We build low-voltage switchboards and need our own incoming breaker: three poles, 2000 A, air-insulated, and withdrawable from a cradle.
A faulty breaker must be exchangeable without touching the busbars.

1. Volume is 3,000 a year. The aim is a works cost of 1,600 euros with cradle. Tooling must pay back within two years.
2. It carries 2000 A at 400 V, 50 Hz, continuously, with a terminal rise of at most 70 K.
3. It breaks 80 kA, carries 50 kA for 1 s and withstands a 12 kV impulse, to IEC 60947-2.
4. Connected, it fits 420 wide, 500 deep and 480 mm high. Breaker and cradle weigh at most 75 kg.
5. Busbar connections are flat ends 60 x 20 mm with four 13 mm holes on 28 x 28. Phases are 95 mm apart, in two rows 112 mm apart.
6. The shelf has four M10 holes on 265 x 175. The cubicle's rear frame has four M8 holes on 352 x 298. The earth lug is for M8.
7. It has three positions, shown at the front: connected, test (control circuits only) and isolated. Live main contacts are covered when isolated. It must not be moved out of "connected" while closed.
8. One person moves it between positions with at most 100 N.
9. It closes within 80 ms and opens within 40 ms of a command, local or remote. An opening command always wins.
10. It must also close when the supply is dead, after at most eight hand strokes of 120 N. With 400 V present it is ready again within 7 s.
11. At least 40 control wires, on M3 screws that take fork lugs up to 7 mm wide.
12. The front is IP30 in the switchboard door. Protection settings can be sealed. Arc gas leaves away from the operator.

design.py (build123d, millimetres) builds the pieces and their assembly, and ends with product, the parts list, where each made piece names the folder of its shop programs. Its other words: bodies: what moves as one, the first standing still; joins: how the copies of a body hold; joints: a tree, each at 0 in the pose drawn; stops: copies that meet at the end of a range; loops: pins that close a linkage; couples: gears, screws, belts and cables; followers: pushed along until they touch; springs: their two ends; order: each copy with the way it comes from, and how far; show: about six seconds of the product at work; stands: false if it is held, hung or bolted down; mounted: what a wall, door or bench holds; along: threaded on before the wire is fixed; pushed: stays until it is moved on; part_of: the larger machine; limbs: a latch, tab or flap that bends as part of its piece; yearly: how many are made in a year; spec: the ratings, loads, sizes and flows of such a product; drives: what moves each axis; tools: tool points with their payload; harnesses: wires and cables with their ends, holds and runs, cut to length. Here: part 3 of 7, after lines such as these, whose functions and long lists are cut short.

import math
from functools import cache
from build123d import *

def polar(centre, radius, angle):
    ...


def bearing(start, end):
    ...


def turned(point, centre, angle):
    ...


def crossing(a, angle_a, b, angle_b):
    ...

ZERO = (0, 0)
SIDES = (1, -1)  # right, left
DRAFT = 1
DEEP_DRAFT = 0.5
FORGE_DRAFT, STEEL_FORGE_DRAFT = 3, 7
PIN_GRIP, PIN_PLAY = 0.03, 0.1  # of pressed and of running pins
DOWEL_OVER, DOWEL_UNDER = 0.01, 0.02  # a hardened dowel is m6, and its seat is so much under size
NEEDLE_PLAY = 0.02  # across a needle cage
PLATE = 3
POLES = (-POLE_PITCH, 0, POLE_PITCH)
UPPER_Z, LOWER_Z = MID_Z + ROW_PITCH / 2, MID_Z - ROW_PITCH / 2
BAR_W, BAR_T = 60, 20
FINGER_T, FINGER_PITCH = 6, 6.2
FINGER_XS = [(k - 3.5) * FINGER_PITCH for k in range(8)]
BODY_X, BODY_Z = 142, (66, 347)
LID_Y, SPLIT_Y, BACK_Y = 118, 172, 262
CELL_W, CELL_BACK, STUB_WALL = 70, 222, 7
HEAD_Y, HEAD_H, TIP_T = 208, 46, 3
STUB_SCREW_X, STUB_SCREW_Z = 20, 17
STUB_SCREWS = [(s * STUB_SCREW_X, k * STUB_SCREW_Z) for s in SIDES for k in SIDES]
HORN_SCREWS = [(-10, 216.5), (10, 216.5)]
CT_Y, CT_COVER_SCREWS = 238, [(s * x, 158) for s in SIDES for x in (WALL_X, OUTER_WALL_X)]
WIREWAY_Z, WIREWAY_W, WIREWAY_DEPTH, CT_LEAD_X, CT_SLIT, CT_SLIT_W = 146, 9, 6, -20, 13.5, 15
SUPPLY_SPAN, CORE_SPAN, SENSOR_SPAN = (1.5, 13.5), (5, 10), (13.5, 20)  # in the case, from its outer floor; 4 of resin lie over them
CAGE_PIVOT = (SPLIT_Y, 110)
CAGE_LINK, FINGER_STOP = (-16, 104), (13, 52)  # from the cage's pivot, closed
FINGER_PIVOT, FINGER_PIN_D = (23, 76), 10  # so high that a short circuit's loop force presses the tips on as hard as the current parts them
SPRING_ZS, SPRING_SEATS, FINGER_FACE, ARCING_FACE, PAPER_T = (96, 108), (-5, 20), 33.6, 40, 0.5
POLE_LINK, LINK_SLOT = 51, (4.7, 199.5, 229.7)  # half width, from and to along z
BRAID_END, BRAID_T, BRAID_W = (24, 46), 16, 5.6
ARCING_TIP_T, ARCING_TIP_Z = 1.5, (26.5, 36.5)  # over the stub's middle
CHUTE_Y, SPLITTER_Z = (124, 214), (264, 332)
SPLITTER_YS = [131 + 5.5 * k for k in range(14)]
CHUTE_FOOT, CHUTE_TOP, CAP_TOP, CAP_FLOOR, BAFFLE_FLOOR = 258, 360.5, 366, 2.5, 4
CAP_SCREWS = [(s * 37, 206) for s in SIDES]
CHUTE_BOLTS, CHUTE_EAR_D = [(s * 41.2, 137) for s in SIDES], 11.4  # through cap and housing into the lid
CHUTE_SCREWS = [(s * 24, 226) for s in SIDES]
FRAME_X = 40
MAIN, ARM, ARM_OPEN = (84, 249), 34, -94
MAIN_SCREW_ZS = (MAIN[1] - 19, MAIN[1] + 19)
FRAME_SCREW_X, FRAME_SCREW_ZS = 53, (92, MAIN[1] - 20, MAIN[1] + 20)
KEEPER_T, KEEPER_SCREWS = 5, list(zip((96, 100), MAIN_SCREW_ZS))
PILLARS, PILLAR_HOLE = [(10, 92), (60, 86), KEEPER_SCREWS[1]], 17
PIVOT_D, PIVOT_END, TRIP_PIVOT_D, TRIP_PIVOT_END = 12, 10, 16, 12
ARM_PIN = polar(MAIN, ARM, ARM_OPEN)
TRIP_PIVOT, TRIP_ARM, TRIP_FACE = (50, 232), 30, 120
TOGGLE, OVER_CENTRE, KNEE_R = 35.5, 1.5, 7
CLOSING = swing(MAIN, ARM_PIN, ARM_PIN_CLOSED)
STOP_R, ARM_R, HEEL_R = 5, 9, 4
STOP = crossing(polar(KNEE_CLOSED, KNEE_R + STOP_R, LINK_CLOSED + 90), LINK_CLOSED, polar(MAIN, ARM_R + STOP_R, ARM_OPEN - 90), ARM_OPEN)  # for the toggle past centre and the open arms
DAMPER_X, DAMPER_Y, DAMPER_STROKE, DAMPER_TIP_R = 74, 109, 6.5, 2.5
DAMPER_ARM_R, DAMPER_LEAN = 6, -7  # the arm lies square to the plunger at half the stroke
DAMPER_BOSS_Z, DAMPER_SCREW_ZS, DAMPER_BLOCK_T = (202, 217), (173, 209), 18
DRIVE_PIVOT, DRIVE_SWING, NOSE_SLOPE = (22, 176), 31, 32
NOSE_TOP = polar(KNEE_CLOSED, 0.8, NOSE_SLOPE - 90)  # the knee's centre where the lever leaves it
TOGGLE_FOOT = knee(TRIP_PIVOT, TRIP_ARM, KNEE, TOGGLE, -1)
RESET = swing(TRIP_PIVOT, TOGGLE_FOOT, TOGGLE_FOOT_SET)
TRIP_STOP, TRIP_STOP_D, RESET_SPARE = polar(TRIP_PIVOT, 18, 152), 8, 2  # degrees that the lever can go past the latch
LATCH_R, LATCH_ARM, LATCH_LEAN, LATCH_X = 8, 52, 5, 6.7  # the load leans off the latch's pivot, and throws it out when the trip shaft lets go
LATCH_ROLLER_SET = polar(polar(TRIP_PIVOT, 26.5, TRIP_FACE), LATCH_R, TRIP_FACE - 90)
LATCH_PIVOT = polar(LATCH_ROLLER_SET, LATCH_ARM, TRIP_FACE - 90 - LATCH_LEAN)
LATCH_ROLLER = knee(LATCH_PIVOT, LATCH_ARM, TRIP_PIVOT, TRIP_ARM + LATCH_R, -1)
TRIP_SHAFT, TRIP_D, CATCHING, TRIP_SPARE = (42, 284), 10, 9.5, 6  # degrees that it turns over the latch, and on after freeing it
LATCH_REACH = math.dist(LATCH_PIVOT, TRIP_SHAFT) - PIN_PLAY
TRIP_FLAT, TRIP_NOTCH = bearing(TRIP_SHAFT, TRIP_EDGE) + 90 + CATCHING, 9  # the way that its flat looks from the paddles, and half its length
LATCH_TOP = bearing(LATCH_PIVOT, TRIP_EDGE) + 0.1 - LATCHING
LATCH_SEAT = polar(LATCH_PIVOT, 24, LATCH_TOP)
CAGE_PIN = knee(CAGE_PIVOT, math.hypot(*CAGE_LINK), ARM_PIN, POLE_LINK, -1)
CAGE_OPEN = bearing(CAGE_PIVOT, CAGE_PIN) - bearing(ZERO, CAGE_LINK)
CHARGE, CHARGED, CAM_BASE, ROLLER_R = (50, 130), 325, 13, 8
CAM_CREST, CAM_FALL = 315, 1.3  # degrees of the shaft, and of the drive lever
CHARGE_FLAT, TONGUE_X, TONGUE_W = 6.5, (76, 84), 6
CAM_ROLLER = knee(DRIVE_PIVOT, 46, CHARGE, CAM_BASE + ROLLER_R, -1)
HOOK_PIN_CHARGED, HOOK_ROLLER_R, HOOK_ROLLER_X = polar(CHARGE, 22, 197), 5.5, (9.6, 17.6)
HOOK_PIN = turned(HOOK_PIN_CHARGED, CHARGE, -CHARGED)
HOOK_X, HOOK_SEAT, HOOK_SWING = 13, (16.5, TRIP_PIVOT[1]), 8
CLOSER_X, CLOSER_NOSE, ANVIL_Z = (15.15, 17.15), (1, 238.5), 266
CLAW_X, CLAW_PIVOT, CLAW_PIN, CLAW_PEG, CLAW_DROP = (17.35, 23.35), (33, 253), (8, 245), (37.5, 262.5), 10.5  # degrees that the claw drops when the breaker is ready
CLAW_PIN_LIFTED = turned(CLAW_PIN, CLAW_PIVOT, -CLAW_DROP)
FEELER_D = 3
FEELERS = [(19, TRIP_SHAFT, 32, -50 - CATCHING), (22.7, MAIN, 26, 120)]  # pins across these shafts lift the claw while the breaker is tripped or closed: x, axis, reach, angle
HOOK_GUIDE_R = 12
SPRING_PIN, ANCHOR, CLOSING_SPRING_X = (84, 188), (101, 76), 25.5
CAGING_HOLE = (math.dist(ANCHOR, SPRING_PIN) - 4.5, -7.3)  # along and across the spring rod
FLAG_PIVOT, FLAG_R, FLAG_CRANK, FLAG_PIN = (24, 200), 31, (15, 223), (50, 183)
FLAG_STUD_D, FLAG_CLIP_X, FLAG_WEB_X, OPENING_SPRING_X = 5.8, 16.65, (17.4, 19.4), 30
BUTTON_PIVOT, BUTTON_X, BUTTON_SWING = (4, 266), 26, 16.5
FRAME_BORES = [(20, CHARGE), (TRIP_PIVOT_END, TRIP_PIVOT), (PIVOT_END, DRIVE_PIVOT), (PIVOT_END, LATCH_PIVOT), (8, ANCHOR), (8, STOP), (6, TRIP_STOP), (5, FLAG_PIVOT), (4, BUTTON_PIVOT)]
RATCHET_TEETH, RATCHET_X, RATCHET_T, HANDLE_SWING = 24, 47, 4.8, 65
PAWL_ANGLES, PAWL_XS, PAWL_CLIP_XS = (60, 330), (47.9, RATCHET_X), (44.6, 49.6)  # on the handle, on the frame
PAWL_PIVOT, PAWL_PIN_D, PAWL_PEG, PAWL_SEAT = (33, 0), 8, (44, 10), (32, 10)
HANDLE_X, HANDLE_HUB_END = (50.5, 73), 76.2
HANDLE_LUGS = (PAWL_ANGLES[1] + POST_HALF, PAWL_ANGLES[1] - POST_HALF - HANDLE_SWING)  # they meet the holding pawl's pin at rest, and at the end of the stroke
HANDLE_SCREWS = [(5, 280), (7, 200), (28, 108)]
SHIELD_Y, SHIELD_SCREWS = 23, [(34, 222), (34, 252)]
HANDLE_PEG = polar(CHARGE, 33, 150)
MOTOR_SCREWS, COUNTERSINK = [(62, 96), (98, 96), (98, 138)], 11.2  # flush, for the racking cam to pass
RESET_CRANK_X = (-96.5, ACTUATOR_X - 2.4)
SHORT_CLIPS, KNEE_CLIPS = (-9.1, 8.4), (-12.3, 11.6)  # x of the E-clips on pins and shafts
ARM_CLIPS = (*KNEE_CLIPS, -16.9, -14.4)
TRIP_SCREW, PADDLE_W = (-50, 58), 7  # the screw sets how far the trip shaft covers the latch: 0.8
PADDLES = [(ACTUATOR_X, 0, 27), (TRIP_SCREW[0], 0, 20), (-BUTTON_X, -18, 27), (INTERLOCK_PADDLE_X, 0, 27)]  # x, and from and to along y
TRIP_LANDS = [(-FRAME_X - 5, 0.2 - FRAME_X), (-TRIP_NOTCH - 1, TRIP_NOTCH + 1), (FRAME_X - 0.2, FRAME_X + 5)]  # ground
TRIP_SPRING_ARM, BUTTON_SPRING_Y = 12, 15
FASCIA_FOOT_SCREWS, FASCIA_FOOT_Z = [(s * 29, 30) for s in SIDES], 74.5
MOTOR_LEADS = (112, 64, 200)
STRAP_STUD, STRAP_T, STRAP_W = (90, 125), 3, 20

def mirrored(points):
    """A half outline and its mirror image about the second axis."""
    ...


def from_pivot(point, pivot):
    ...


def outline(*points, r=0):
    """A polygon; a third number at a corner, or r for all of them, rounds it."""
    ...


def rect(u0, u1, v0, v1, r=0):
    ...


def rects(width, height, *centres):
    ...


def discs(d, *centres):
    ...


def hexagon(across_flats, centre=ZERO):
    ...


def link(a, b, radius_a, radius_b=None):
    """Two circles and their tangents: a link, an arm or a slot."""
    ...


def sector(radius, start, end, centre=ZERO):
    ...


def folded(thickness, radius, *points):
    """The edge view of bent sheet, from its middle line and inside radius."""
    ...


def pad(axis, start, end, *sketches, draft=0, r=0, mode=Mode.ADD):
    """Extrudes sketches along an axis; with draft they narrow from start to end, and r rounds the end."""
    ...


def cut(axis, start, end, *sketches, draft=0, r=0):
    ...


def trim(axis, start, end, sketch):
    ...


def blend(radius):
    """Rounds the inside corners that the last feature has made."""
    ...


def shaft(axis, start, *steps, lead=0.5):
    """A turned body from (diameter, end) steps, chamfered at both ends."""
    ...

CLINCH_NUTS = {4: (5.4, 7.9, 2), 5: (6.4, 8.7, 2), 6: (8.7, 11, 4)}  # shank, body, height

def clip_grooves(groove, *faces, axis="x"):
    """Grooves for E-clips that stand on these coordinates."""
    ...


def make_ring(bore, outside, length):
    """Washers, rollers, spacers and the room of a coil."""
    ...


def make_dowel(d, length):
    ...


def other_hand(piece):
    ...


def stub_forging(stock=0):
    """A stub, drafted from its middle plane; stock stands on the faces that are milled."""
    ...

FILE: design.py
def make_lower_stub():
    with BuildPart() as stub:
        add(stub_forging())
        cut("x", -BAR_W, BAR_W, rect(HEAD_Y - 3, HEAD_Y, -HEAD_H, HEAD_H), *[rect(CELL_BACK, CELL_BACK + 3, s * BAR_T / 2, s * HEAD_H) for s in SIDES])
        cut("y", HEAD_Y, CELL_BACK, discs(6, *STUB_SCREWS))
    return stub.part


def make_upper_stub():
    with BuildPart() as stub:
        add(make_lower_stub())
        cut("z", HEAD_H / 2, HEAD_H / 2 - 10, discs(4, *HORN_SCREWS))
    return stub.part


def make_stub_plate():
    with BuildPart() as plate:
        pad("y", 0, 2, rect(-29, 29, -6.3, 6.3, 2))
        cut("y", 0, 2, discs(6.6, *[(s * STUB_SCREW_X, 0) for s in SIDES]))
    return plate.part


def make_fixed_tip():
    with BuildPart() as tip:
        pad("y", -TIP_T, 0, rects(52, 14))
    return tip.part


def make_arc_horn():
    foot = HEAD_H / 2 + 1
    with BuildPart() as horn:
        pad("x", -25, 25, folded(2, 1, (CELL_BACK - 0.2, foot), (HEAD_Y + 1, foot), (HEAD_Y + 1, 62)))
        cut("z", foot - 1, foot + 1, discs(4.5, *HORN_SCREWS))
    return horn.part


def make_arcing_tip():
    """The arcing fingers' noses touch it before the main tips meet and after they part, and lift 1 clear in the wipe."""
    with BuildPart() as tip:
        pad("y", -ARCING_TIP_T, 0, rect(-10, 10, *ARCING_TIP_Z))
    return tip.part


@cache
def cage_moulding():
    """A channel; its ribbed back takes the link's thrust out to the cheeks that hold the fingers' pin."""
    inner, floor = 4 * FINGER_PITCH, SPRING_SEATS[0]
    section = [(15.8, -25), (16, -16), (32.8, -11), (33, 0), (32.6, 35), (inner + 0.4, 35), (inner, -2)]
    with BuildPart() as cage:
        pad("x", -33, 33, outline((-10, -9, 9), (7, -9, 7), (34, 60, 6), (34, 88, 6), (18, 115.6, 4), (0, 116), (-9, 115.8), (-24, 112, 9), (-24, 78, 8), (-10, 52, 8)))
        trim("z", -10, 117, outline(*mirrored(section)))
        cut("y", -11, -2, rect(-inner - 0.6, inner + 0.6, -12, 14), draft=DRAFT)
        cut("y", -25, -12, rect(-4.35, 4.35, CAGE_LINK[1] - 8.8, 120), draft=DRAFT)
        cut("y", -25, -11.5, *[rect(s * 16.1, s * 34, CAGE_LINK[1] - 4.7, CAGE_LINK[1] + 4.7) for s in SIDES], draft=DRAFT)
        cut("y", -25, -8, rect(-4.35, 4.35, 54, 91, 2), *[rect(s * 11.5, s * 25, 54, 91, 2) for s in SIDES], draft=DRAFT)
        for s in SIDES:
            pad("x", s * 32, s * 35, discs(16))
        trim("z", -10, 117, outline(*mirrored([(34.6, -25), (34.9, 0), (34.5, 35)])))
        cut("x", -4.1, 4.1, discs(16.6, CAGE_LINK))
        cut("y", -2, floor, rects(2 * inner - 0.6, 6, *[(0, z) for z in SPRING_ZS]), draft=DRAFT)
        pad("y", floor, floor + 3, discs(3, *[(x, z) for x in FINGER_XS for z in SPRING_ZS]), draft=5)
    return cage.part


def make_cage():
    with BuildPart() as cage:
        add(cage_moulding())
        cut("x", -36, 36, discs(10.1), discs(FINGER_PIN_D - DOWEL_UNDER, FINGER_PIVOT), discs(6, FINGER_STOP), discs(8, CAGE_LINK))
    return cage.part


def make_finger(arcing=False):
    """The shield lies in its back. An arcing finger's nose leaves the arcing tip last, and so takes the arc from the main tips."""
    seat, face, (middle, foot) = SPRING_SEATS[1] + PAPER_T, FINGER_FACE, BRAID_END
    heel, back = middle - BRAID_T / 2, seat - 2
    top = [(face, 122, 3), (ARCING_FACE, 136, 3), (ARCING_FACE, 142, 3), (33, 142, 3)] if arcing else [(face, 127, 4), (seat - 1.3, 127, 3)]
    corners = [(heel, foot), (heel + BRAID_T, foot), (35, FINGER_PIVOT[1], 20), (face, 100), *top]
    corners += [(seat - 5, 123, 2), (seat - 5, 120.1, 0.8), (seat, 119.35, 4.4), (seat, 91, 0.5), (back, 91, 0.5), (back, 88, 2), (11, 82, 8), (11, 70, 8), (heel, 60, 6)]
    with BuildPart() as finger:
        pad("x", -FINGER_T / 2, FINGER_T / 2, outline(*corners))
        cut("x", -FINGER_T, FINGER_T, discs(FINGER_PIN_D + PIN_PLAY, FINGER_PIVOT))
    return finger.part


def make_spring_shield():
    """Pinched between fingers and springs; its flap keeps the arc's spatter off them."""
    y = SPRING_SEATS[1] + PAPER_T / 2
    with BuildPart() as shield:
        pad("x", -24.4, 24.4, folded(PAPER_T, 4, (y, 91.5), (y, 119), (0, 122)))
    return shield.part


def make_moving_tip():
    """It makes and breaks on its upper half, and rolls on to the clean lower half in the wipe."""
    with BuildPart() as tip:
        pad("x", -FINGER_T / 2, FINGER_T / 2, rect(0, TIP_T, -5, 5))
        trim("x", -FINGER_T, FINGER_T, discs(120, (TIP_T - 60, 4)))
    return tip.part


def on_cage(point):
    """A point of the cage in the product, contacts open."""
    return polar(CAGE_PIVOT, math.hypot(*point), bearing(ZERO, point) + CAGE_OPEN)


def make_braid():  # one for each finger; loose layers between two welded ends
    def layer(offset):
        top, z = on_cage((BRAID_END[0] + offset, BRAID_END[1])), LOWER_Z + offset
        return folded(0.8, 11 - offset, top, crossing(top, CAGE_OPEN - 90, (0, z), 0), (HEAD_Y, z))

    half, side, layers = BRAID_T / 2, BRAID_W / 2, 16
    with BuildPart() as braid:
        pad("x", -side, side, outline(*[on_cage((BRAID_END[0] + u, BRAID_END[1] + v)) for u, v in mirrored([(half, -1.5), (half, 0)])]), rect(HEAD_Y - 1.5, HEAD_Y, LOWER_Z - half, LOWER_Z + half))
        pad("x", -side, side, *[layer((k + 0.5) * BRAID_T / layers - half) for k in range(layers)])
    return braid.part


def make_pole_link():
    """Its vanes fill the lid's slot all through the stroke, and keep the arc's gas from the mechanism."""
    vanes = [(11, 6), (23, 13, 30), (40, 20.3, 2), (46, 6), (46, -6), (26, -13.4, 30), (19.5, -16.8, 2), (14, -6)]
    with BuildPart() as pole_link:
        pad("x", -4, 4, link(ZERO, (POLE_LINK, 0), 8), outline(*vanes))
        cut("x", -4, 4, discs(8.1, ZERO, (POLE_LINK, 0)))
    return pole_link.part


def ct_ring(inset):
    """The transformer's outline less a wall inside and outside; the window is 2 over the 60 x 20 bar."""
    return rect(inset - 43, 43 - inset, inset - 24, 24 - inset, 13 - inset) - rect(-31 - inset, 31 + inset, -11 - inset, 11 + inset, 1 + inset)


def make_ct_case():
    depth = BACK_Y - CT_Y
    with BuildPart() as case:
        pad("y", depth, 0, ct_ring(0), draft=DEEP_DRAFT, r=0.8)
        cut("y", depth, 1.5, ct_ring(1.2), draft=DEEP_DRAFT, r=0.6)
        cut("y", depth, depth - CT_SLIT, rects(CT_SLIT_W, 6, (CT_LEAD_X, 24)), draft=3, r=1)  # for the four leads; taped over while the resin is poured
    return case.part


def make_ct_core():
    """It only feeds the trip unit, and is slim so that it saturates above the rated current."""
    with BuildPart() as core:
        pad("y", *CORE_SPAN, rect(-38.5, 38.5, -19.1, 19.1, 8.4) - rect(-36.1, 36.1, -16.7, 16.7, 6))
    return core.part


def make_ct_winding():
    with BuildPart() as winding:
        pad("y", *SUPPLY_SPAN[::-1], ct_ring(1.4), r=0.6)
        add(make_ct_core(), mode=Mode.SUBTRACT)
        cut("z", -24, -18, discs(2, (10, sum(CORE_SPAN) / 2)))  # where its start comes out
    return winding.part


def make_sensor_former():
    with BuildPart() as former:
        pad("y", SENSOR_SPAN[0] + 0.75, SENSOR_SPAN[1] - 0.75, ct_ring(2.4))
    return former.part


def make_sensor_winding():
    """An air-cored (Rogowski) coil: it measures the current, and stays true up to the breaking capacity."""
    with BuildPart() as winding:
        pad("y", *SENSOR_SPAN, ct_ring(1.65))
        add(make_sensor_former(), mode=Mode.SUBTRACT)
        cut("z", -24, -20, discs(2, (10, sum(SENSOR_SPAN) / 2)))  # where its start comes out
    return winding.part


def make_ct_potting():
    """It seals both windings in the case, so that only solid insulation lies between them and the stub."""
    depth = BACK_Y - CT_Y
    with BuildPart() as potting:
        pad("y", depth, SENSOR_SPAN[1], ct_ring(1.2), draft=DEEP_DRAFT)
    return potting.part


def make_ct_cover():
    with BuildPart() as cover:
        pad("y", 0, 2, rect(-141, 141, 82, 166, 3))
        cut("y", 0, 2, rects(BAR_W + 1, BAR_T + 1, *[(x, LOWER_Z) for x in POLES]), discs(4.5, *CT_COVER_SCREWS))
    return cover.part


def make_chute_housing():
    front, rear = CHUTE_Y
    seat = BODY_Z[1]
    with BuildPart() as housing:
        pad("z", seat + 4, CHUTE_TOP - 2, rects(4, 24, *[(x, rear + 8) for x in (-36, 0, 36)]), draft=DRAFT)
        trim("x", -40, 40, outline((rear - 2, seat + 4), (230, seat + 4), (220, seat + 7), (218, CHUTE_TOP - 5, 3), (rear - 2, CHUTE_TOP - 5)))
        pad("z", seat, CHUTE_FOOT, rect(-34.8, 34.8, front, rear, 2), draft=DEEP_DRAFT)
        pad("z", seat, CHUTE_TOP, rect(-42, 42, front - 3, rear, 3), discs(CHUTE_EAR_D, *CHUTE_BOLTS), draft=DRAFT)
        pad("z", seat, seat + 5, rect(-40, 40, rear - 8, 237, 4), draft=DRAFT)
        cut("z", CHUTE_TOP, CHUTE_FOOT, rect(-28.5, 28.5, front + 2.5, rear - 2.5), draft=DEEP_DRAFT)
        cut("z", CHUTE_TOP, SPLITTER_Z[1], rect(-31.8, 31.8, front + 2.5, rear - 2.5), draft=DEEP_DRAFT)
        cut("z", SPLITTER_Z[1], SPLITTER_Z[0], rects(62.6, 3.3, *[(0, y) for y in SPLITTER_YS]), draft=DEEP_DRAFT)
        cut("z", CHUTE_TOP, CHUTE_TOP - 12, discs(3, *CAP_SCREWS))
        cut("z", seat, seat + 5, discs(5.5, *CHUTE_SCREWS))
        cut("z", CHUTE_TOP, seat, discs(4.8, *CHUTE_BOLTS), draft=DEEP_DRAFT)
    return housing.part


def make_splitter():
    height = SPLITTER_Z[1] - SPLITTER_Z[0]
    with BuildPart() as splitter:
        pad("y", -1, 1, outline(*mirrored([(2, 44), (4, 30), (24, 0), (30.6, 0), (30.6, height)]), r=1))
    return splitter.part


def make_arc_runner():
    with BuildPart() as runner:
        pad("y", -1, 1, rect(-30.6, 30.6, 0, SPLITTER_Z[1] - SPLITTER_Z[0], 1))
        pad("x", -18, 18, folded(2, 2, (0, 2), (0, -3), (32, -7)))
    return runner.part


def make_chute_baffle():
    height = CHUTE_TOP - SPLITTER_Z[1]
    with BuildPart() as baffle:
        pad("z", height, 0, rect(-31.4, 31.4, CHUTE_Y[0] + 2.7, CHUTE_Y[1] - 2.7, 1), draft=DEEP_DRAFT)
        cut("z", height, BAFFLE_FLOOR, rect(-28.4, 28.4, CHUTE_Y[0] + 5.7, CHUTE_Y[1] - 5.7, 1), draft=DRAFT)
        cut("z", BAFFLE_FLOOR, 0, rects(50, 2.6, *[(0, y + 2.75) for y in SPLITTER_YS[:-1]]), draft=DRAFT)
    return baffle.part


def make_chute_screen():
    """Perforated steel cools the gas before it leaves; it stands on the baffle's floor, and the cap holds its ears down."""
    high, side, end = CHUTE_TOP + CAP_FLOOR - SPLITTER_Z[1] - BAFFLE_FLOOR, 27.2, (CHUTE_Y[1] - CHUTE_Y[0]) / 2 - 6.9
    with BuildPart() as screen:
        pad("x", -24.5, 24.5, folded(1, 1, *mirrored([(end, 0), (end, high / 2)])))
        pad("y", -35, 35, folded(1, 1, *mirrored([(side, high - 0.1), (side, high / 2)])))
        cut("z", 0, high, discs(3.5, *[(5.5 * i, 5.5 * k) for i in range(-4, 5) for k in range(-6, 7)]))
    return screen.part


def make_chute_cap():
    height = CAP_TOP - CHUTE_TOP
    with BuildPart() as cap:
        pad("z", 0, height, rect(-43, 43, CHUTE_Y[0] - 3, CHUTE_Y[1] + 3, 3), draft=DRAFT)
        pad("z", 0, CAP_FLOOR, discs(CHUTE_EAR_D, *CHUTE_BOLTS), draft=DRAFT)
        cut("z", 0, CAP_FLOOR, rect(-28, 28, CHUTE_Y[0] + 6, CHUTE_Y[1] - 6, 2), draft=DRAFT)
        cut("z", height, CAP_FLOOR, rects(50, 2.6, *[(0, y) for y in SPLITTER_YS[1:]]), discs(7.5, *CAP_SCREWS), discs(9, *CHUTE_BOLTS), draft=DRAFT)
        cut("z", 0, CAP_FLOOR, discs(3.9, *CAP_SCREWS), discs(4.5, *CHUTE_BOLTS))
    return cap.part


# Mechanism; levers are drawn about their pivots


def frame_plate():
    """The trip shaft's paddles pass through its keyhole; a keeper shuts the main shaft's slot."""
    x0, x1, middle = FRAME_X, FRAME_X + PLATE, FRAME_X + 1.5
    foot = FASCIA_FOOT_Z + 1.5
    with BuildPart() as frame:
        pad("x", x0, x1, outline((-2, 80.5), (48, 80.5), (48, 78), (72, 78, 6), (86, BODY_Z[0], 6), (111, BODY_Z[0], 6), (111, 293), (30, 293), (-2, 274, 3)))
        for z in FRAME_SCREW_ZS:
            pad("z", z - 9, z + 9, folded(PLATE, PLATE, (middle, 110), (middle, LID_Y - 1.5), (61, LID_Y - 1.5)))
        pad("y", 20, 40, folded(PLATE, PLATE, (middle, 82), (middle, foot), (21, foot)))
        cut("y", LID_Y - PLATE, LID_Y, discs(6.6, *[(FRAME_SCREW_X, z) for z in FRAME_SCREW_ZS]))
        cut("z", FASCIA_FOOT_Z, 80, discs(CLINCH_NUTS[5][0], FASCIA_FOOT_SCREWS[0]))
        cut("x", x0, x1, link(MAIN, (LID_Y, MAIN[1]), 10.05), discs(TRIP_D, TRIP_SHAFT), link(TRIP_SHAFT, polar(TRIP_SHAFT, 27, -CATCHING), 2), discs(14, ARM_PIN))
        cut("x", x0, x1, *[discs(d, centre) for d, centre in FRAME_BORES], discs(6.6, *PILLARS), discs(CLINCH_NUTS[6][0], KEEPER_SCREWS[0]))
    return frame.part


def at_pawl(point, k):
    """A point of the driving (0) or holding (1) pawl in the product."""
    return polar(CHARGE, math.hypot(*point), bearing(ZERO, point) + PAWL_ANGLES[k])


def make_right_frame():
    with BuildPart() as frame:
        add(frame_plate())
        cut("x", FRAME_X, FRAME_X + PLATE, discs(10, at_pawl(PAWL_PIVOT, 1)), discs(4, at_pawl(PAWL_PEG, 1)), discs(3, *SHIELD_SCREWS))
    return frame.part


def make_left_frame():
    with BuildPart() as frame:
        add(frame_plate())
        cut("x", FRAME_X, FRAME_X + PLATE, discs(6, STRAP_STUD))
    return other_hand(frame.part)


def make_pillar():
    with BuildPart() as pillar:
        shaft("x", -FRAME_X, (10, FRAME_X))
        for s in SIDES:
            cut("x", s * FRAME_X, s * (FRAME_X - PILLAR_HOLE), discs(6))
    return pillar.part


def make_keeper():
    """The rear half of a main bearing: it hands the toggle's thrust straight back to the frame."""
    with BuildPart() as keeper:
        pad("x", -KEEPER_T / 2, KEEPER_T / 2, rect(2, 23.5, -26.5, 26.5, 4))
        cut("x", -KEEPER_T, KEEPER_T, discs(20 + PIN_PLAY), discs(6.4, *[from_pivot(p, MAIN) for p in KEEPER_SCREWS]))
    return keeper.part


def make_bush():
    with BuildPart() as bush:
        shaft("z", -3, (26, 0), (20 + PIN_GRIP, PLATE + 1))
        cut("z", -3, PLATE + 1, discs(16))
    return bush.part


def frame_pin(end, body):
    """A shouldered pin that stands in both frames."""
    with BuildPart() as pin:
        shaft("x", -FRAME_X - PLATE, (end - PIN_PLAY, 0.05 - FRAME_X), (body, FRAME_X - 0.05), (end - PIN_PLAY, FRAME_X + PLATE))
    return pin.part


def make_pivot_shaft():
    return frame_pin(PIVOT_END, PIVOT_D - PIN_PLAY)


def make_trip_pivot():
    return frame_pin(TRIP_PIVOT_END, TRIP_PIVOT_D - PIN_PLAY)


def make_latch_shaft():
    """Its left end runs on to carry the reset crank."""
    left, right = RESET_CRANK_X
    with BuildPart() as latch_shaft:
        shaft("x", left - 3, (8 - PIN_PLAY, right + 0.2), (PIVOT_END - PIN_PLAY, 0.05 - FRAME_X), (PIVOT_D - PIN_PLAY, FRAME_X - 0.05), (PIVOT_END - PIN_PLAY, FRAME_X + PLATE))
        clip_grooves(6, left - 0.9)
    return latch_shaft.part


def sleeve(bore, start, end):
    return make_ring(bore, bore + 2, end - start - 0.2)


def make_pivot_sleeve():
    return sleeve(PIVOT_D, 4, FRAME_X)


def make_hook_spacer():
    return sleeve(PIVOT_D, 4, HOOK_X - 2)


def make_hook_sleeve():
    return sleeve(PIVOT_D, HOOK_X + 2, FRAME_X)


def make_trip_sleeve():
    return sleeve(TRIP_PIVOT_D, 4, FRAME_X)


def make_guide_collar():
    return sleeve(TRIP_PIVOT_D, 4, HOOK_X - 2)


def make_guide_sleeve():
    return sleeve(TRIP_PIVOT_D, HOOK_X + 2, FRAME_X)


def make_latch_sleeve():
    return sleeve(PIVOT_D, LATCH_X + 1.5, FRAME_X)


def make_stop_pin():
    return frame_pin(8, 2 * STOP_R)


def make_trip_stop():
    return frame_pin(6, TRIP_STOP_D)


def make_button_pin():
    with BuildPart() as pin:
        shaft("x", -FRAME_X - PLATE, (4 - PIN_PLAY, 14 - BUTTON_X), (6, BUTTON_X - 14), (4 - PIN_PLAY, FRAME_X + PLATE))
    return pin.part


def link_pin(d, half, clips, hooks=()):
    with BuildPart() as pin:
        shaft("x", -half, (d, half))
        clip_grooves(6, *clips)
        for x in hooks:
            cut("x", x - 1.2, x + 1.2, discs(10) - discs(6))
    return pin.part


def make_short_pin():
    return link_pin(8 - PIN_PLAY, 10.5, SHORT_CLIPS)


def make_knee_pin():
    return link_pin(8 + PIN_GRIP, 14, KNEE_CLIPS)


def make_arm_pin():
    return link_pin(8 - PIN_PLAY, 38, ARM_CLIPS, [s * OPENING_SPRING_X for s in SIDES])

def feeler_hole(k, turn=0):
    x, _, _, way = FEELERS[k]
    extrude(Plane((x, 0, 0), z_dir=(0, *polar(ZERO, 1, way + turn))) * discs(FEELER_D), 12, both=True, mode=Mode.SUBTRACT)


def make_main_shaft():
    with BuildPart() as main_shaft:
        shaft("x", -141, (16 - PIN_PLAY, -129.4), (20, 129.4), (16 - PIN_PLAY, 141))
        feeler_hole(1)
    return main_shaft.part


def make_main_arm():
    flank = math.asin((HEEL_R + STOP_R) / math.dist(MAIN, STOP))
    heel = polar(ZERO, (HEEL_R + STOP_R) / math.tan(flank), bearing(MAIN, STOP) - CLOSING - math.degrees(flank))
    eye = from_pivot(ARM_PIN, MAIN)
    with BuildPart() as arm:
        pad("x", -2, 2, link(ZERO, eye, ARM_R), link(ZERO, heel, HEEL_R) & discs(57), discs(30))
        cut("x", -2, 2, discs(20.2), discs(8, eye))
    return arm.part


def make_damper_arm():
    with BuildPart() as arm:
        pad("x", -3, 3, link(ZERO, polar(ZERO, 26.5, DAMPER_LEAN), DAMPER_ARM_R), discs(30))
        cut("x", -3, 3, discs(20.2))
    return arm.part


def make_damper_block():
    """Drawn about the damper's axis; the left one is the right one turned round."""
    low, (foot, top), half, x = DAMPER_SCREW_ZS[0], DAMPER_BOSS_Z, DAMPER_BLOCK_T / 2, FRAME_SCREW_X - DAMPER_X
    corners = [(x - 8, low - 8), (x + 8, low - 8), (x + 8, foot - 8), (-8, foot), (9, foot), (9, top), (x - 8, top)]
    with BuildPart() as block:
        pad("y", -half, half, outline(*corners, r=2))
        cut("y", -half, half, discs(6.4, *[(x, z) for z in DAMPER_SCREW_ZS]))
        cut("z", foot, top, discs(10))
    return block.part


def make_damper_case():
    """The two take the 6.5 J of the opening poles, before the arms reach the stop pin."""
    with BuildPart() as damper:
        shaft("z", -50, (8.6, -46), (10, -7), (8.6, -3.5))
        cut("z", -50, -46, *[rect(s * 3.5, s * 5, -5, 5) for s in SIDES])
        cut("z", -14, 0, discs(2 * DAMPER_TIP_R + PIN_PLAY))
    return damper.part


def make_damper_plunger():
    with BuildPart() as rod:
        shaft("z", -13.5, (2 * DAMPER_TIP_R, DAMPER_TIP_R - 0.04), lead=0)
        fillet(rod.faces().sort_by(Axis.Z)[-1].edges(), DAMPER_TIP_R - 0.3)
    return rod.part


def make_damper_nut():
    with BuildPart() as nut:
        pad("z", 0, 3, hexagon(14))
        cut("z", 0, 3, discs(10))
    return nut.part


def bearing_block(depth, foot):
    with BuildPart() as block:
        pad("x", -6, 6, outline(*[(y, z, *r) for z, y, *r in mirrored([(25, depth), (25, depth - foot), (13, depth - foot), (13, -13, 12)])]))
        cut("x", -6, 6, discs(16))
        cut("y", depth - foot, depth, discs(6.6, *[(0, z - MAIN[1]) for z in MAIN_SCREW_ZS]))
    return block.part


def make_main_bearing():
    return bearing_block(LID_Y - MAIN[0], 12)


def toggle_link(thickness, radius, near_hole):
    with BuildPart() as toggle:
        pad("x", -thickness / 2, thickness / 2, link(ZERO, (TOGGLE, 0), radius))
        cut("x", -thickness, thickness, discs(near_hole), discs(8, (TOGGLE, 0)))
    return toggle.part


def make_front_link():
    return toggle_link(4, KNEE_R, 8)


def make_rear_link():
    return toggle_link(3, 6.5, 8.1)


def make_knee_roller():
    return make_ring(8.1, 2 * KNEE_R, 8)


def make_trip_lever():
    """The latch roller rides on its rim and drops on the ledge before its face; the trip stop ends its swing both ways."""
    foot, stop, face = from_pivot(TOGGLE_FOOT, TRIP_PIVOT), from_pivot(TRIP_STOP, TRIP_PIVOT), TRIP_FACE - RESET
    ledge, play = math.dist(TRIP_PIVOT, LATCH_ROLLER_SET) - LATCH_R - 0.15, 0.4
    inset = math.degrees(play / math.hypot(*stop))
    with BuildSketch() as slot:
        with BuildLine() as way:
            ThreePointArc(*[turned(stop, ZERO, -inset - share * (RESET + RESET_SPARE - 2 * inset)) for share in (0, 0.5, 1)])
        SlotArc(way.wire(), TRIP_STOP_D + 2 * play)
    with BuildPart() as lever:
        pad("x", -4, 4, sector(TRIP_ARM, face, bearing(ZERO, foot) % 360), link(ZERO, foot, 13, 7.5))
        pad("x", -4, 4, sector(ledge, face - 30, face))
        for corner, radius in ((polar(ZERO, ledge, face), 5), (polar(ZERO, 13, face - 30), 3), (turned(foot, ZERO, -14), 2)):
            fillet(lever.edges().filter_by(Axis.X).sort_by_distance((0, *corner))[0], radius)
        cut("x", -4, 4, discs(TRIP_PIVOT_D), discs(8, foot), slot.sketch)
    return lever.part


def trip_forging():
    """A rod, thicker between the frames, with a paddle for each release."""
    start, end, shoulder = PADDLES[0][0] - PADDLE_W, PADDLES[-1][0] + 4.7, FRAME_X + PLATE
    half = [(shoulder, TRIP_D / 2 + 0.4, 2), (shoulder + 2, 4.5, 1)]
    with BuildPart() as forging:
        revolve(outline((start, 0), (start + 0.6, 4.5, 1), *[(-x, *rest) for x, *rest in half[::-1]], *half, (end - 0.6, 4.5, 0.5), (end, 0)), Axis.X)
        for s in SIDES:
            pad("z", 0, s * PLATE / 2, *[rect(x - PADDLE_W / 2, x + PADDLE_W / 2, *span, 2) for x, *span in PADDLES], draft=STEEL_FORGE_DRAFT)
        fillet([edge for edge in forging.edges().filter_by(Axis.X) if abs(edge.center().Z) > 1 and abs(edge.center().Y) < TRIP_D], 1.5)
        pad("z", PLATE / 2, PLATE, discs(3.6, (-BUTTON_X, -TRIP_SPRING_ARM)), draft=15)
    return forging.part


def make_trip_shaft():
    """A half shaft: the latch rests under its round side, and flies up past the flat when a paddle is pushed."""
    notch = Rot(TRIP_FLAT, 0, 0) * rect(-TRIP_NOTCH, TRIP_NOTCH, 0, TRIP_D, 0.5)
    with BuildPart() as trip_shaft:
        add(trip_forging())
        for span in TRIP_LANDS:
            cut("x", *span, discs(13) - discs(TRIP_D - PIN_PLAY))
        extrude(notch, TRIP_D, both=True, mode=Mode.SUBTRACT)
        feeler_hole(0, CATCHING)
    return trip_shaft.part


def make_trip_latch():
    roller, seat = from_pivot(LATCH_ROLLER, LATCH_PIVOT), from_pivot(LATCH_SEAT, LATCH_PIVOT)
    with BuildPart() as latch:
        pad("x", -1.5, 1.5, link(ZERO, roller, 10, 7.5), sector(LATCH_REACH, LATCH_TOP % 360, bearing(ZERO, roller) % 360))
        pad("x", -1.5, 1.5, link(polar(seat, 2, -90), polar(seat, 1.5, 90), 1.6))
        cut("x", -1.5, 1.5, discs(PIVOT_D), discs(8 - DOWEL_UNDER, roller))
    return latch.part


def make_latch_roller():
    return make_ring(11 + DOWEL_OVER + NEEDLE_PLAY, 2 * LATCH_R, 10)


def make_drive_lever():
    nose, spring, roller, pin = (from_pivot(p, DRIVE_PIVOT) for p in (polar(NOSE_TOP, KNEE_R + 8, NOSE_SLOPE - 90), SPRING_PIN, CAM_ROLLER, FLAG_PIN))
    edge = nose[1] * math.cos(math.radians(NOSE_SLOPE)) - nose[0] * math.sin(math.radians(NOSE_SLOPE))
    with BuildPart() as lever:
        pad("x", -4, 4, link(polar(ZERO, edge, NOSE_SLOPE + 90), nose, 8), link(ZERO, spring, 6, 10), link(nose, spring, 8, 10), link(ZERO, roller, 11, 7.5), outline(ZERO, (8, -24), (22, -10), (62, 3), spring))
        cut("x", -4, 4, discs(PIVOT_D), discs(10, spring), discs(8.1, roller), discs(4, pin), link(from_pivot(ARM_PIN, DRIVE_PIVOT), from_pivot(CAGE_PIN, DRIVE_PIVOT), 8.5))
    return lever.part


def make_cam_roller():
    return make_ring(8 - DOWEL_UNDER, 2 * ROLLER_R, 5.5)


def make_charging_shaft():
    journal = 16 - 0.06
    with BuildPart() as cam_shaft:
        shaft("x", -FRAME_X - PLATE - 1, (journal, 3.1 - FRAME_X), (17.8, -4.5), (22, 4.5), (17.8, FRAME_X - 3.1), (journal, TONGUE_X[1]))
        cut("x", TONGUE_X[1], FRAME_X + PLATE + 1, rect(-10, 10, CHARGE_FLAT - 0.03, 10), r=0.5)
        cut("x", *TONGUE_X[::-1], *[rect(s * TONGUE_W / 2, s * 10, -10, 10) for s in SIDES], r=0.5)  # for the motor
    return cam_shaft.part


def make_charging_cam():
    """An even rise, then a fall steep enough for the springs to carry the cam's pin into the hook, and on when that lets go."""

    def roller(turn):
        lift = (DRIVE_SWING + CAM_FALL) * min(max(turn - 10, 0) / (CAM_CREST - 10), 1) - CAM_FALL * max(turn - CAM_CREST, 0) / (CHARGED - CAM_CREST)
        return turned(from_pivot(turned(CAM_ROLLER, DRIVE_PIVOT, -lift), CHARGE), ZERO, -turn)

    flank = [polar(roller(turn), ROLLER_R, bearing(roller(turn - 3), roller(turn + 3)) - 90) for turn in (-33, -20, -10, 0, *range(10, 321, 10), CHARGED, CHARGED + 3)]
    with BuildPart() as cam:
        with BuildSketch(Plane.YZ):
            with BuildLine():
                Spline(*flank)
                Line(flank[-1], flank[0])
            make_face()
        extrude(amount=2.5, both=True)
        cut("x", -3, 3, discs(18), discs(5 - PIN_GRIP, from_pivot(HOOK_PIN, CHARGE)))
    return cam.part


def make_hook_pin():
    end = HOOK_ROLLER_X[1] + 0.1
    with BuildPart() as pin:
        shaft("x", 4.6, (5, end), (9, end + 1.3), lead=0.3)
    return pin.part


def make_hook_roller():
    """It runs on needles, so that the closing coil frees it however hard the handle has pressed it into the hook."""
    return make_ring(8 + NEEDLE_PLAY, 2 * HOOK_ROLLER_R, HOOK_ROLLER_X[1] - HOOK_ROLLER_X[0])


def make_spring_rod():
    """Two of these, back to back, guide a closing spring and fork round the drive lever's pin; a wire through their tips cages the spring until the frames are shut."""
    half, floor, tip = [(8, -4), (13.5, 2), (13.5, 7), (9.5, 7)], 72, 120
    section = [*half, (9.5, floor - 2), (7.5, floor), (-5.1, floor), (-5.1, tip), (-7.5, tip), (-9.5, tip - 3), *mirrored(half)[4:]]
    with BuildPart() as rod:
        pad("x", 0, 2.5, outline(*[(y, z) for z, y in section]), discs(18))
        cut("x", 0, 2.5, discs(10), discs(2, CAGING_HOLE))
    return rod.part


def make_spring_seat():
    return make_ring(20, 28, PLATE)


def make_spring_pin():
    return make_dowel(10 + PIN_GRIP, 79)


def make_spring_anchor():
    return frame_pin(8, 10 + PIN_GRIP)


def make_spring_guide():
    """Swings on the trip lever's pivot; the hook spring sits on its tongue."""
    with BuildPart() as guide:
        pad("x", -2, 2, discs(2 * HOOK_GUIDE_R), rect(-HOOK_GUIDE_R - 0.5, 0, -4, 4), link(ZERO, (-19, 0), 1.4))
        cut("x", -2, 2, discs(TRIP_PIVOT_D))
    return guide.part


@cache
def button_moulding():
    face = [(-2, 271), (-4.5, 270.9, 3), (-8.5, 260), (-8.5, 256.5), (-6, 256.5, 0.6), (-6, 254.6, 0.8), (-12.5, 249, 1), (-11.3, 240, 20), (-12.2, 231.1, 1), (-2, 231)]
    hub = [(-2, 256), (9, 262), (9, 270.8, 4), (-2, 271)]
    back = [(6, 6), (-7, 6), (-10.3, -6.8, 0.8), (-8, -7.6, 0.8), (-8, -12.4, 2), (-13.7, -17.4, 1.5), (-12.9, -26, 20), (-13.6, -36), (6, -36)]
    with BuildPart() as cores:
        pad("y", 5, -15, *[rect(s * 1.9, s * 11, -12, 2.4, 1) for s in SIDES], draft=DEEP_DRAFT)
        pad("y", -6, -15, *[rect(s * 0.7, s * 10.7, *span, 1) for s in SIDES for span in ((-32.7, -27.8), (-25, -11))], draft=DEEP_DRAFT)  # the rib between them pushes the closing lever
        trim("x", -12, 12, outline(*back))
    with BuildPart() as button:
        for half, corners in ((13, face), (13.85, hub)):
            pad("x", -half, half, outline(*[(*from_pivot(p, BUTTON_PIVOT), *p[2:]) for p in corners]))
        pad("x", -2, 2, outline((0, -5.5), (30.2, -1.35, 5), (29.8, 13.1, 2.7), (24.8, 13.1, 2.7), (20, 4.5, 3), (0, 4.5)))
        trim("z", -36, 14, outline(*mirrored([(12.8, -17), (13, -6), (13.85, -6), (13.7, 5), (1.7, 5, 1), (1.4, 31)])))
        add(cores.part, mode=Mode.SUBTRACT)
        pad("z", 4.5, 7, discs(2.4, (0, BUTTON_SPRING_Y - BUTTON_PIVOT[0])), draft=5)
    return button.part


def make_closing_hook():
    """Its spring holds it against the flag stud; only the claw's pin, dropped before the tooth on its head, can draw it off the cam's roller."""

    def at_claw(along, across):
        return polar(polar(from_pivot(CLAW_PIN, DRIVE_PIVOT), along, pull), across, pull + 90)

    pin, pull = from_pivot(HOOK_PIN_CHARGED, DRIVE_PIVOT), bearing(CLAW_PIN, CLAW_PIVOT)
    reach, way, back = math.hypot(*pin) + HOOK_ROLLER_R, bearing(ZERO, pin), FLAG_PIVOT[0] + FLAG_STUD_D / 2 + 4
    arm = [from_pivot(p, DRIVE_PIVOT) for p in (DRIVE_PIVOT, (back, 195), (back, 204), (13, 225), (13, 238))]
    seat, radii, (neck_y, neck_z), crown = from_pivot(HOOK_SEAT, DRIVE_PIVOT), (6, 4, 4, 3.5, 3.5), arm[-1], math.hypot(*at_claw(1.9, 2.1))
    head = outline((neck_y - 3.5, neck_z), (*at_claw(-3, -1.55), 0.6), (*at_claw(1.9, -1.55), 0.8), at_claw(1.9, 5), polar(ZERO, crown + 3, 88), (neck_y + 3.5, neck_z)) & discs(2 * crown)
    with BuildPart() as hook:
        pad("x", -2, 2, link(ZERO, polar(ZERO, reach + 1.6, way - 13), 10, 5.5))
        cut("x", -2, 2, discs(2 * (math.dist(CHARGE, HOOK_PIN) + HOOK_ROLLER_R) + 1, from_pivot(CHARGE, DRIVE_PIVOT)))
        pad("x", -2, 2, sector(reach + 7, way - 13, way + 1) - discs(2 * reach) - discs(2 * HOOK_ROLLER_R + 1.2, from_pivot(HOOK_PIN, DRIVE_PIVOT)))
        fillet(hook.edges().filter_by(Axis.X).sort_by_distance((0, *polar(ZERO, reach, way - 7.5)))[0], 2)
        pad("x", -2, 2, *[link(*stretch) for stretch in zip(arm, arm[1:], radii, radii[1:])], link(seat, (seat[0] + 2, seat[1]), 1.2), head)
        cut("x", -2, 2, discs(PIVOT_D))
    return hook.part


def make_closing_lever():
    """The close button and the closing coil swing it; it is brazed on the long sleeve, steps round the hook's spring, and carries the claw."""
    step = CLOSER_NOSE[1]
    arm = [from_pivot(p, DRIVE_PIVOT) for p in (DRIVE_PIVOT, (8, 198), (4.5, step), (16.5, step), (16.5, 250), CLAW_PIVOT, (49, ANVIL_Z), (64, ANVIL_Z))]
    radii = (9, 4.5, 3.2, 3.2, 3.2, 5, 3, 3)
    with BuildPart() as closer:
        pad("x", *CLOSER_X, *[link(*stretch) for stretch in zip(arm, arm[1:], radii, radii[1:])], link(arm[2], from_pivot(CLOSER_NOSE, DRIVE_PIVOT), 3.2, 3))
        cut("x", *CLOSER_X, discs(PIVOT_D + 2.1), discs(4, from_pivot(CLAW_PIVOT, DRIVE_PIVOT)))
    return closer.part


def make_claw():
    """Its pin drops before the hook's tooth only when the breaker is open, charged and latched; if the command still stands it lands on top of the tooth, so one command closes once."""
    _, centre, reach, way = FEELERS[0]
    back = math.dist(DRIVE_PIVOT, polar(polar(centre, reach - 0.15, way), FEELER_D / 2 - 0.1, way - 90))  # round the lever's pivot, so that it stays lifted as that swings
    pivot, peg, pin = [from_pivot(p, CLAW_PIVOT) for p in (DRIVE_PIVOT, CLAW_PEG, CLAW_PIN_LIFTED)]
    tail = sector(back, 61.5, 80, pivot) - sector(back - 4.5, 60, 82, pivot)
    with BuildPart() as claw:
        pad("x", *CLAW_X, link(ZERO, pin, 5, 4), link(ZERO, peg, 6, 4), tail)
        cut("x", *CLAW_X, discs(6), discs(3, peg, pin))
    return claw.part


def make_claw_stud(tail=0):
    """A shoulder rivet; with a tail, it is the stud before it is riveted over."""
    face = CLOSER_X[0]
    start, *end = (face - tail,) if tail else (face - 0.8, (5.8, face))
    with BuildPart() as stud:
        shaft("x", start, *end, (4, CLOSER_X[1]), (6 - PIN_PLAY, CLAW_X[1] + 0.2), (9, CLAW_X[1] + 1.4), lead=0.2)
    return stud.part


def make_button():
    with BuildPart() as button:
        add(button_moulding())
        cut("x", -14, 14, discs(4))
    return button.part


def flag(start, end, *tail):
    """The right-hand flag: a curved face on a web, with a hub on the stud."""
    with BuildSketch(mode=Mode.PRIVATE) as web:
        add([sector(FLAG_R - 4, start + 2, end - 2), discs(12), *tail])
    back, (left, right) = FLAG_R - 2.8, FLAG_WEB_X
    section = [(7.5, FLAG_R - 0.1), (left, FLAG_R), (39, FLAG_R - 0.2), (39, back + 0.6), (right, back, 0.8), (right, back - 2), (left, back - 2), (left, back, 0.8), (7.5, back + 0.4)]
    revolve(outline(*section), Axis.X)
    with BuildPart(mode=Mode.PRIVATE) as span:
        for x in (7.5, 39):
            pad("x", left, x, sector(FLAG_R + 1, start, end), draft=DEEP_DRAFT)
    add(span.part, mode=Mode.INTERSECT)
    pad("x", left, right, web.sketch)
    pad("x", right, 22.9, discs(10), draft=DRAFT)
    blend(0.6)
    cut("x", 16, 23, discs(6))


def make_spring_flag():
    """Its weight holds the tail up against the drive lever's pin."""
    way = bearing(FLAG_PIVOT, FLAG_PIN) - math.degrees(math.asin(4.5 / math.dist(FLAG_PIVOT, FLAG_PIN)))
    with BuildPart() as spring_flag:
        flag(164, 218, link(ZERO, polar(ZERO, 48, way), 2.5))
    return spring_flag.part


def make_contact_flag():
    crank = from_pivot(FLAG_CRANK, FLAG_PIVOT)
    with BuildPart() as contact_flag:
        flag(164, 228, link(ZERO, crank, 5, 4))
        cut("x", *FLAG_WEB_X, discs(3, crank))
    return other_hand(contact_flag.part)


def make_flag_link():
    with BuildPart() as flag_link:
        way = [FLAG_CRANK, (31, 212), (70, 211), ARM_PIN]
        pad("x", -0.75, 0.75, *[link(a, b, 2.5) for a, b in zip(way, way[1:])], discs(13, ARM_PIN), discs(7, FLAG_CRANK))
        cut("x", -1, 1, discs(8, ARM_PIN), discs(3.2, FLAG_CRANK))
    return flag_link.part


def make_flag_stud(tail=0):
    """It anchors an opening spring, and is riveted over outside the frame; with a tail."""
    face = FRAME_X + PLATE
    end = [(5, face + tail)] if tail else [(5, face), (7, face + 1.3)]
    with BuildPart() as stud:
        shaft("z", HOOK_X - 1.5, (FLAG_STUD_D, 23), (8, OPENING_SPRING_X - 1.2), (6, OPENING_SPRING_X + 1.2), (8, FRAME_X), *end, lead=0.2)
        clip_grooves(5, FLAG_CLIP_X, axis="z")
    return stud.part


def make_ratchet(thickness=RATCHET_T):
    step = 360 / RATCHET_TEETH
    first = PAWL_ANGLES[0] + 35
    with BuildPart() as ratchet:
        pad("x", -thickness / 2, thickness / 2, outline(*[(*polar(ZERO, r, first + k * step + lag), root) for k in range(RATCHET_TEETH) for r, lag, root in ((22.5, 0, 0.5), (26, 0, 0), (26, 1.5, 0))]))
        cut("x", -thickness, thickness, discs(16.2) - rect(-9, 9, CHARGE_FLAT + 0.1, 9))
    return ratchet.part


def make_pawl():
    with BuildPart() as pawl:
        pad("x", -2.5, 2.5, discs(PAWL_PIN_D + 5, PAWL_PIVOT), outline((28, 0), (25.5, 9.5), (*polar(ZERO, 22.7, 34.8), 0.5), polar(ZERO, 28, 34.8), (33, 14), (33, 0)))
        cut("x", -2.5, 2.5, discs(PAWL_PIN_D, PAWL_PIVOT), rects(2, 4.4, (PAWL_SEAT[0] + 1, PAWL_SEAT[1])))
    return pawl.part


def make_pawl_peg():
    with BuildPart() as peg:
        shaft("z", -PLATE, (4 + PIN_GRIP, 0), (8, 7.2), lead=0.3)
        cut("x", 0, -4, discs(4.6, (0, 3.75)))
    return peg.part


def make_driving_pawl_pin():
    with BuildPart() as pin:
        shaft("x", FRAME_X + PLATE + 0.4, (PAWL_PIN_D - PIN_PLAY, HANDLE_X[0]), (7 - PIN_PLAY, HANDLE_X[0] + PLATE + 4), lead=0.3)
        clip_grooves(6, PAWL_CLIP_XS[0])
    return pin.part


def make_holding_pawl_pin():
    """It also stops the handle both ways, and holds the leg of its spring."""
    with BuildPart() as pin:
        shaft("x", FRAME_X + 1, (10 - PIN_PLAY, FRAME_X + PLATE), (16, RATCHET_X - 2.6), (PAWL_PIN_D - PIN_PLAY, HANDLE_X[0] + PLATE), (6, 81), lead=0.3)
        clip_grooves(6, PAWL_CLIP_XS[1])
    return pin.part


def handle_outline(inset):
    """The handle's side view about the charging shaft."""
    heel = HANDLE_LUGS[1] - 1
    corners = [(-7, 295, 4), (-9.5, 184, 30), (-2, 158, 30), (5, 143, 6), (4, 110, 34), (26, 88, 18), (*polar(CHARGE, 44, heel), 4), (*polar(CHARGE, 20, heel), 1), (71, 110, 12)]
    corners += [(77, 150, 20), (77, 186, 14), (44, 186, 10), (20, 212, 30), (17, 295, 4)]
    with BuildSketch(mode=Mode.PRIVATE) as sketch:
        add(outline(*[(*from_pivot(p, CHARGE), p[2]) for p in corners]))
        if inset:
            offset(amount=-inset)
    return sketch.sketch


def handle_lugs(play=0):
    """The plate's two stops, which stand out through the handle's wall."""
    return [Rot(0, 0, angle) * rect(12, PAWL_PIVOT[0] + 4 + play, -s * play, s * (14 + play), 2) for angle, s in zip(HANDLE_LUGS, SIDES)]


def make_handle():
    left, right = HANDLE_X
    screws = [from_pivot(p, CHARGE) for p in HANDLE_SCREWS]
    with BuildPart() as handle:
        pad("x", left, right, handle_outline(0), draft=DRAFT, r=1.5)
        cut("x", left, right - 3, handle_outline(2.8), draft=DRAFT, r=0.8)
        pad("x", right - 3, left + PLATE, discs(8, *screws), discs(22), draft=DRAFT)
        blend(0.8)
        pad("x", right, right + 6, discs(5, from_pivot(HANDLE_PEG, CHARGE)), draft=DRAFT)
        blend(0.6)
        pad("x", right, HANDLE_HUB_END, discs(22), draft=DRAFT)
        blend(0.5)
        cut("x", HANDLE_HUB_END, left, discs(16.6), draft=DEEP_DRAFT)
        cut("x", left, left + PLATE, *handle_lugs(0.3), draft=DRAFT)
        cut("x", left, right - 3, discs(3, *screws), draft=DEEP_DRAFT, r=0.8)
    return handle.part


def make_handle_plate():
    with BuildPart() as plate:
        pad("x", HANDLE_X[0], HANDLE_X[0] + PLATE, handle_outline(3), *handle_lugs())
        holes = [(16, CHARGE), (7, at_pawl(PAWL_PIVOT, 0)), (4, at_pawl(PAWL_PEG, 0)), *[(3.9, p) for p in HANDLE_SCREWS]]
        cut("x", *HANDLE_X, *[discs(d, from_pivot(p, CHARGE)) for d, p in holes])
        cut("x", HANDLE_X[0], HANDLE_X[0] + 1.9, discs(7.4, *[from_pivot(p, CHARGE) for p in HANDLE_SCREWS]), draft=45)
    return plate.part


def make_handle_shield():
    foot = FRAME_X + PLATE + 0.75
    with BuildPart() as shield:
        pad("z", 215, 262, folded(1.5, 1.5, (foot, 41), (foot, SHIELD_Y + 0.75), (77, SHIELD_Y + 0.75)))
        pad("y", SHIELD_Y, SHIELD_Y + 1.5, rect(47, 77, 262, 296.5))
        cut("x", foot - 1, foot + 1, discs(3.4, *SHIELD_SCREWS))
    return shield.part


# Torsion springs: x, centre, coil radius, wire, width, and for each leg (body, pin, the pin's radius, hand, x in the coil)
TORSION_SPRINGS = {
    "Handle spring": (HANDLE_X[1] + 0.5, CHARGE, 13, 1.6, 5.3, [("handle", HANDLE_PEG, 2.5, -1, 0.9), ("breaker", at_pawl(PAWL_PIVOT, 1), 3, 1, 4.4)]),
    "Reset spring": (-14.3, TRIP_PIVOT, 10.2, 1.4, 5.3, [("trip lever", TOGGLE_FOOT, 4, 1, 4.5), ("breaker", TRIP_STOP, TRIP_STOP_D / 2, -1, 0.8)]),
    "Claw spring": (CLAW_X[1] + 0.5, TRIP_PIVOT, 10.2, 1, 5.3, [("claw", CLAW_PEG, 1.5, 1, 0.7), ("breaker", TRIP_STOP, TRIP_STOP_D / 2, -1, 4.6)]),
}


def spring_legs(name):
    """For each leg its body, its x, where it leaves the coil, and its tip."""
    _, centre, coil, wire, _, legs = TORSION_SPRINGS[name]
    for body, pin, radius, hand, x in legs:
        span = math.dist(centre, pin)
        root = bearing(centre, pin) - hand * math.degrees(math.acos((coil - radius - wire / 2) / span))
        yield body, x, polar(ZERO, coil, root), polar(polar(ZERO, coil, root), span + 2, root + hand * 90)


def make_torsion_spring(name):
    coil, wire, width = TORSION_SPRINGS[name][2:5]
    with BuildPart() as spring:
        pad("x", 0, width, discs(2 * coil + wire + 0.3) - discs(2 * coil - wire - 0.2))
        for _, x, root, tip in spring_legs(name):
            extrude(Plane((x, *root), z_dir=(0, *from_pivot(tip, root))) * discs(wire), math.dist(root, tip))
    return spring.part


def make_motor_case():
    with BuildPart() as motor:
        pad("x", 86, 138, rect(16, 112, 84, 150, 12))
        pad("y", 8, 98, discs(52, (112, 171)))
        pad("z", 190, MOTOR_LEADS[2], discs(12, MOTOR_LEADS[:2]))
        pad("x", 138, BODY_X, discs(12, *MOTOR_SCREWS))
        cut("x", 86, 104, discs(16.1, CHARGE))
        cut("x", BODY_X - 12, BODY_X, discs(5, *MOTOR_SCREWS))
    return motor.part


def make_motor_shaft():
    with BuildPart() as output:
        shaft("x", 76.5, (20, 85.8), (16, 104))
        cut("x", 76, 84.3, rects(6.1, 22))
    return output.part
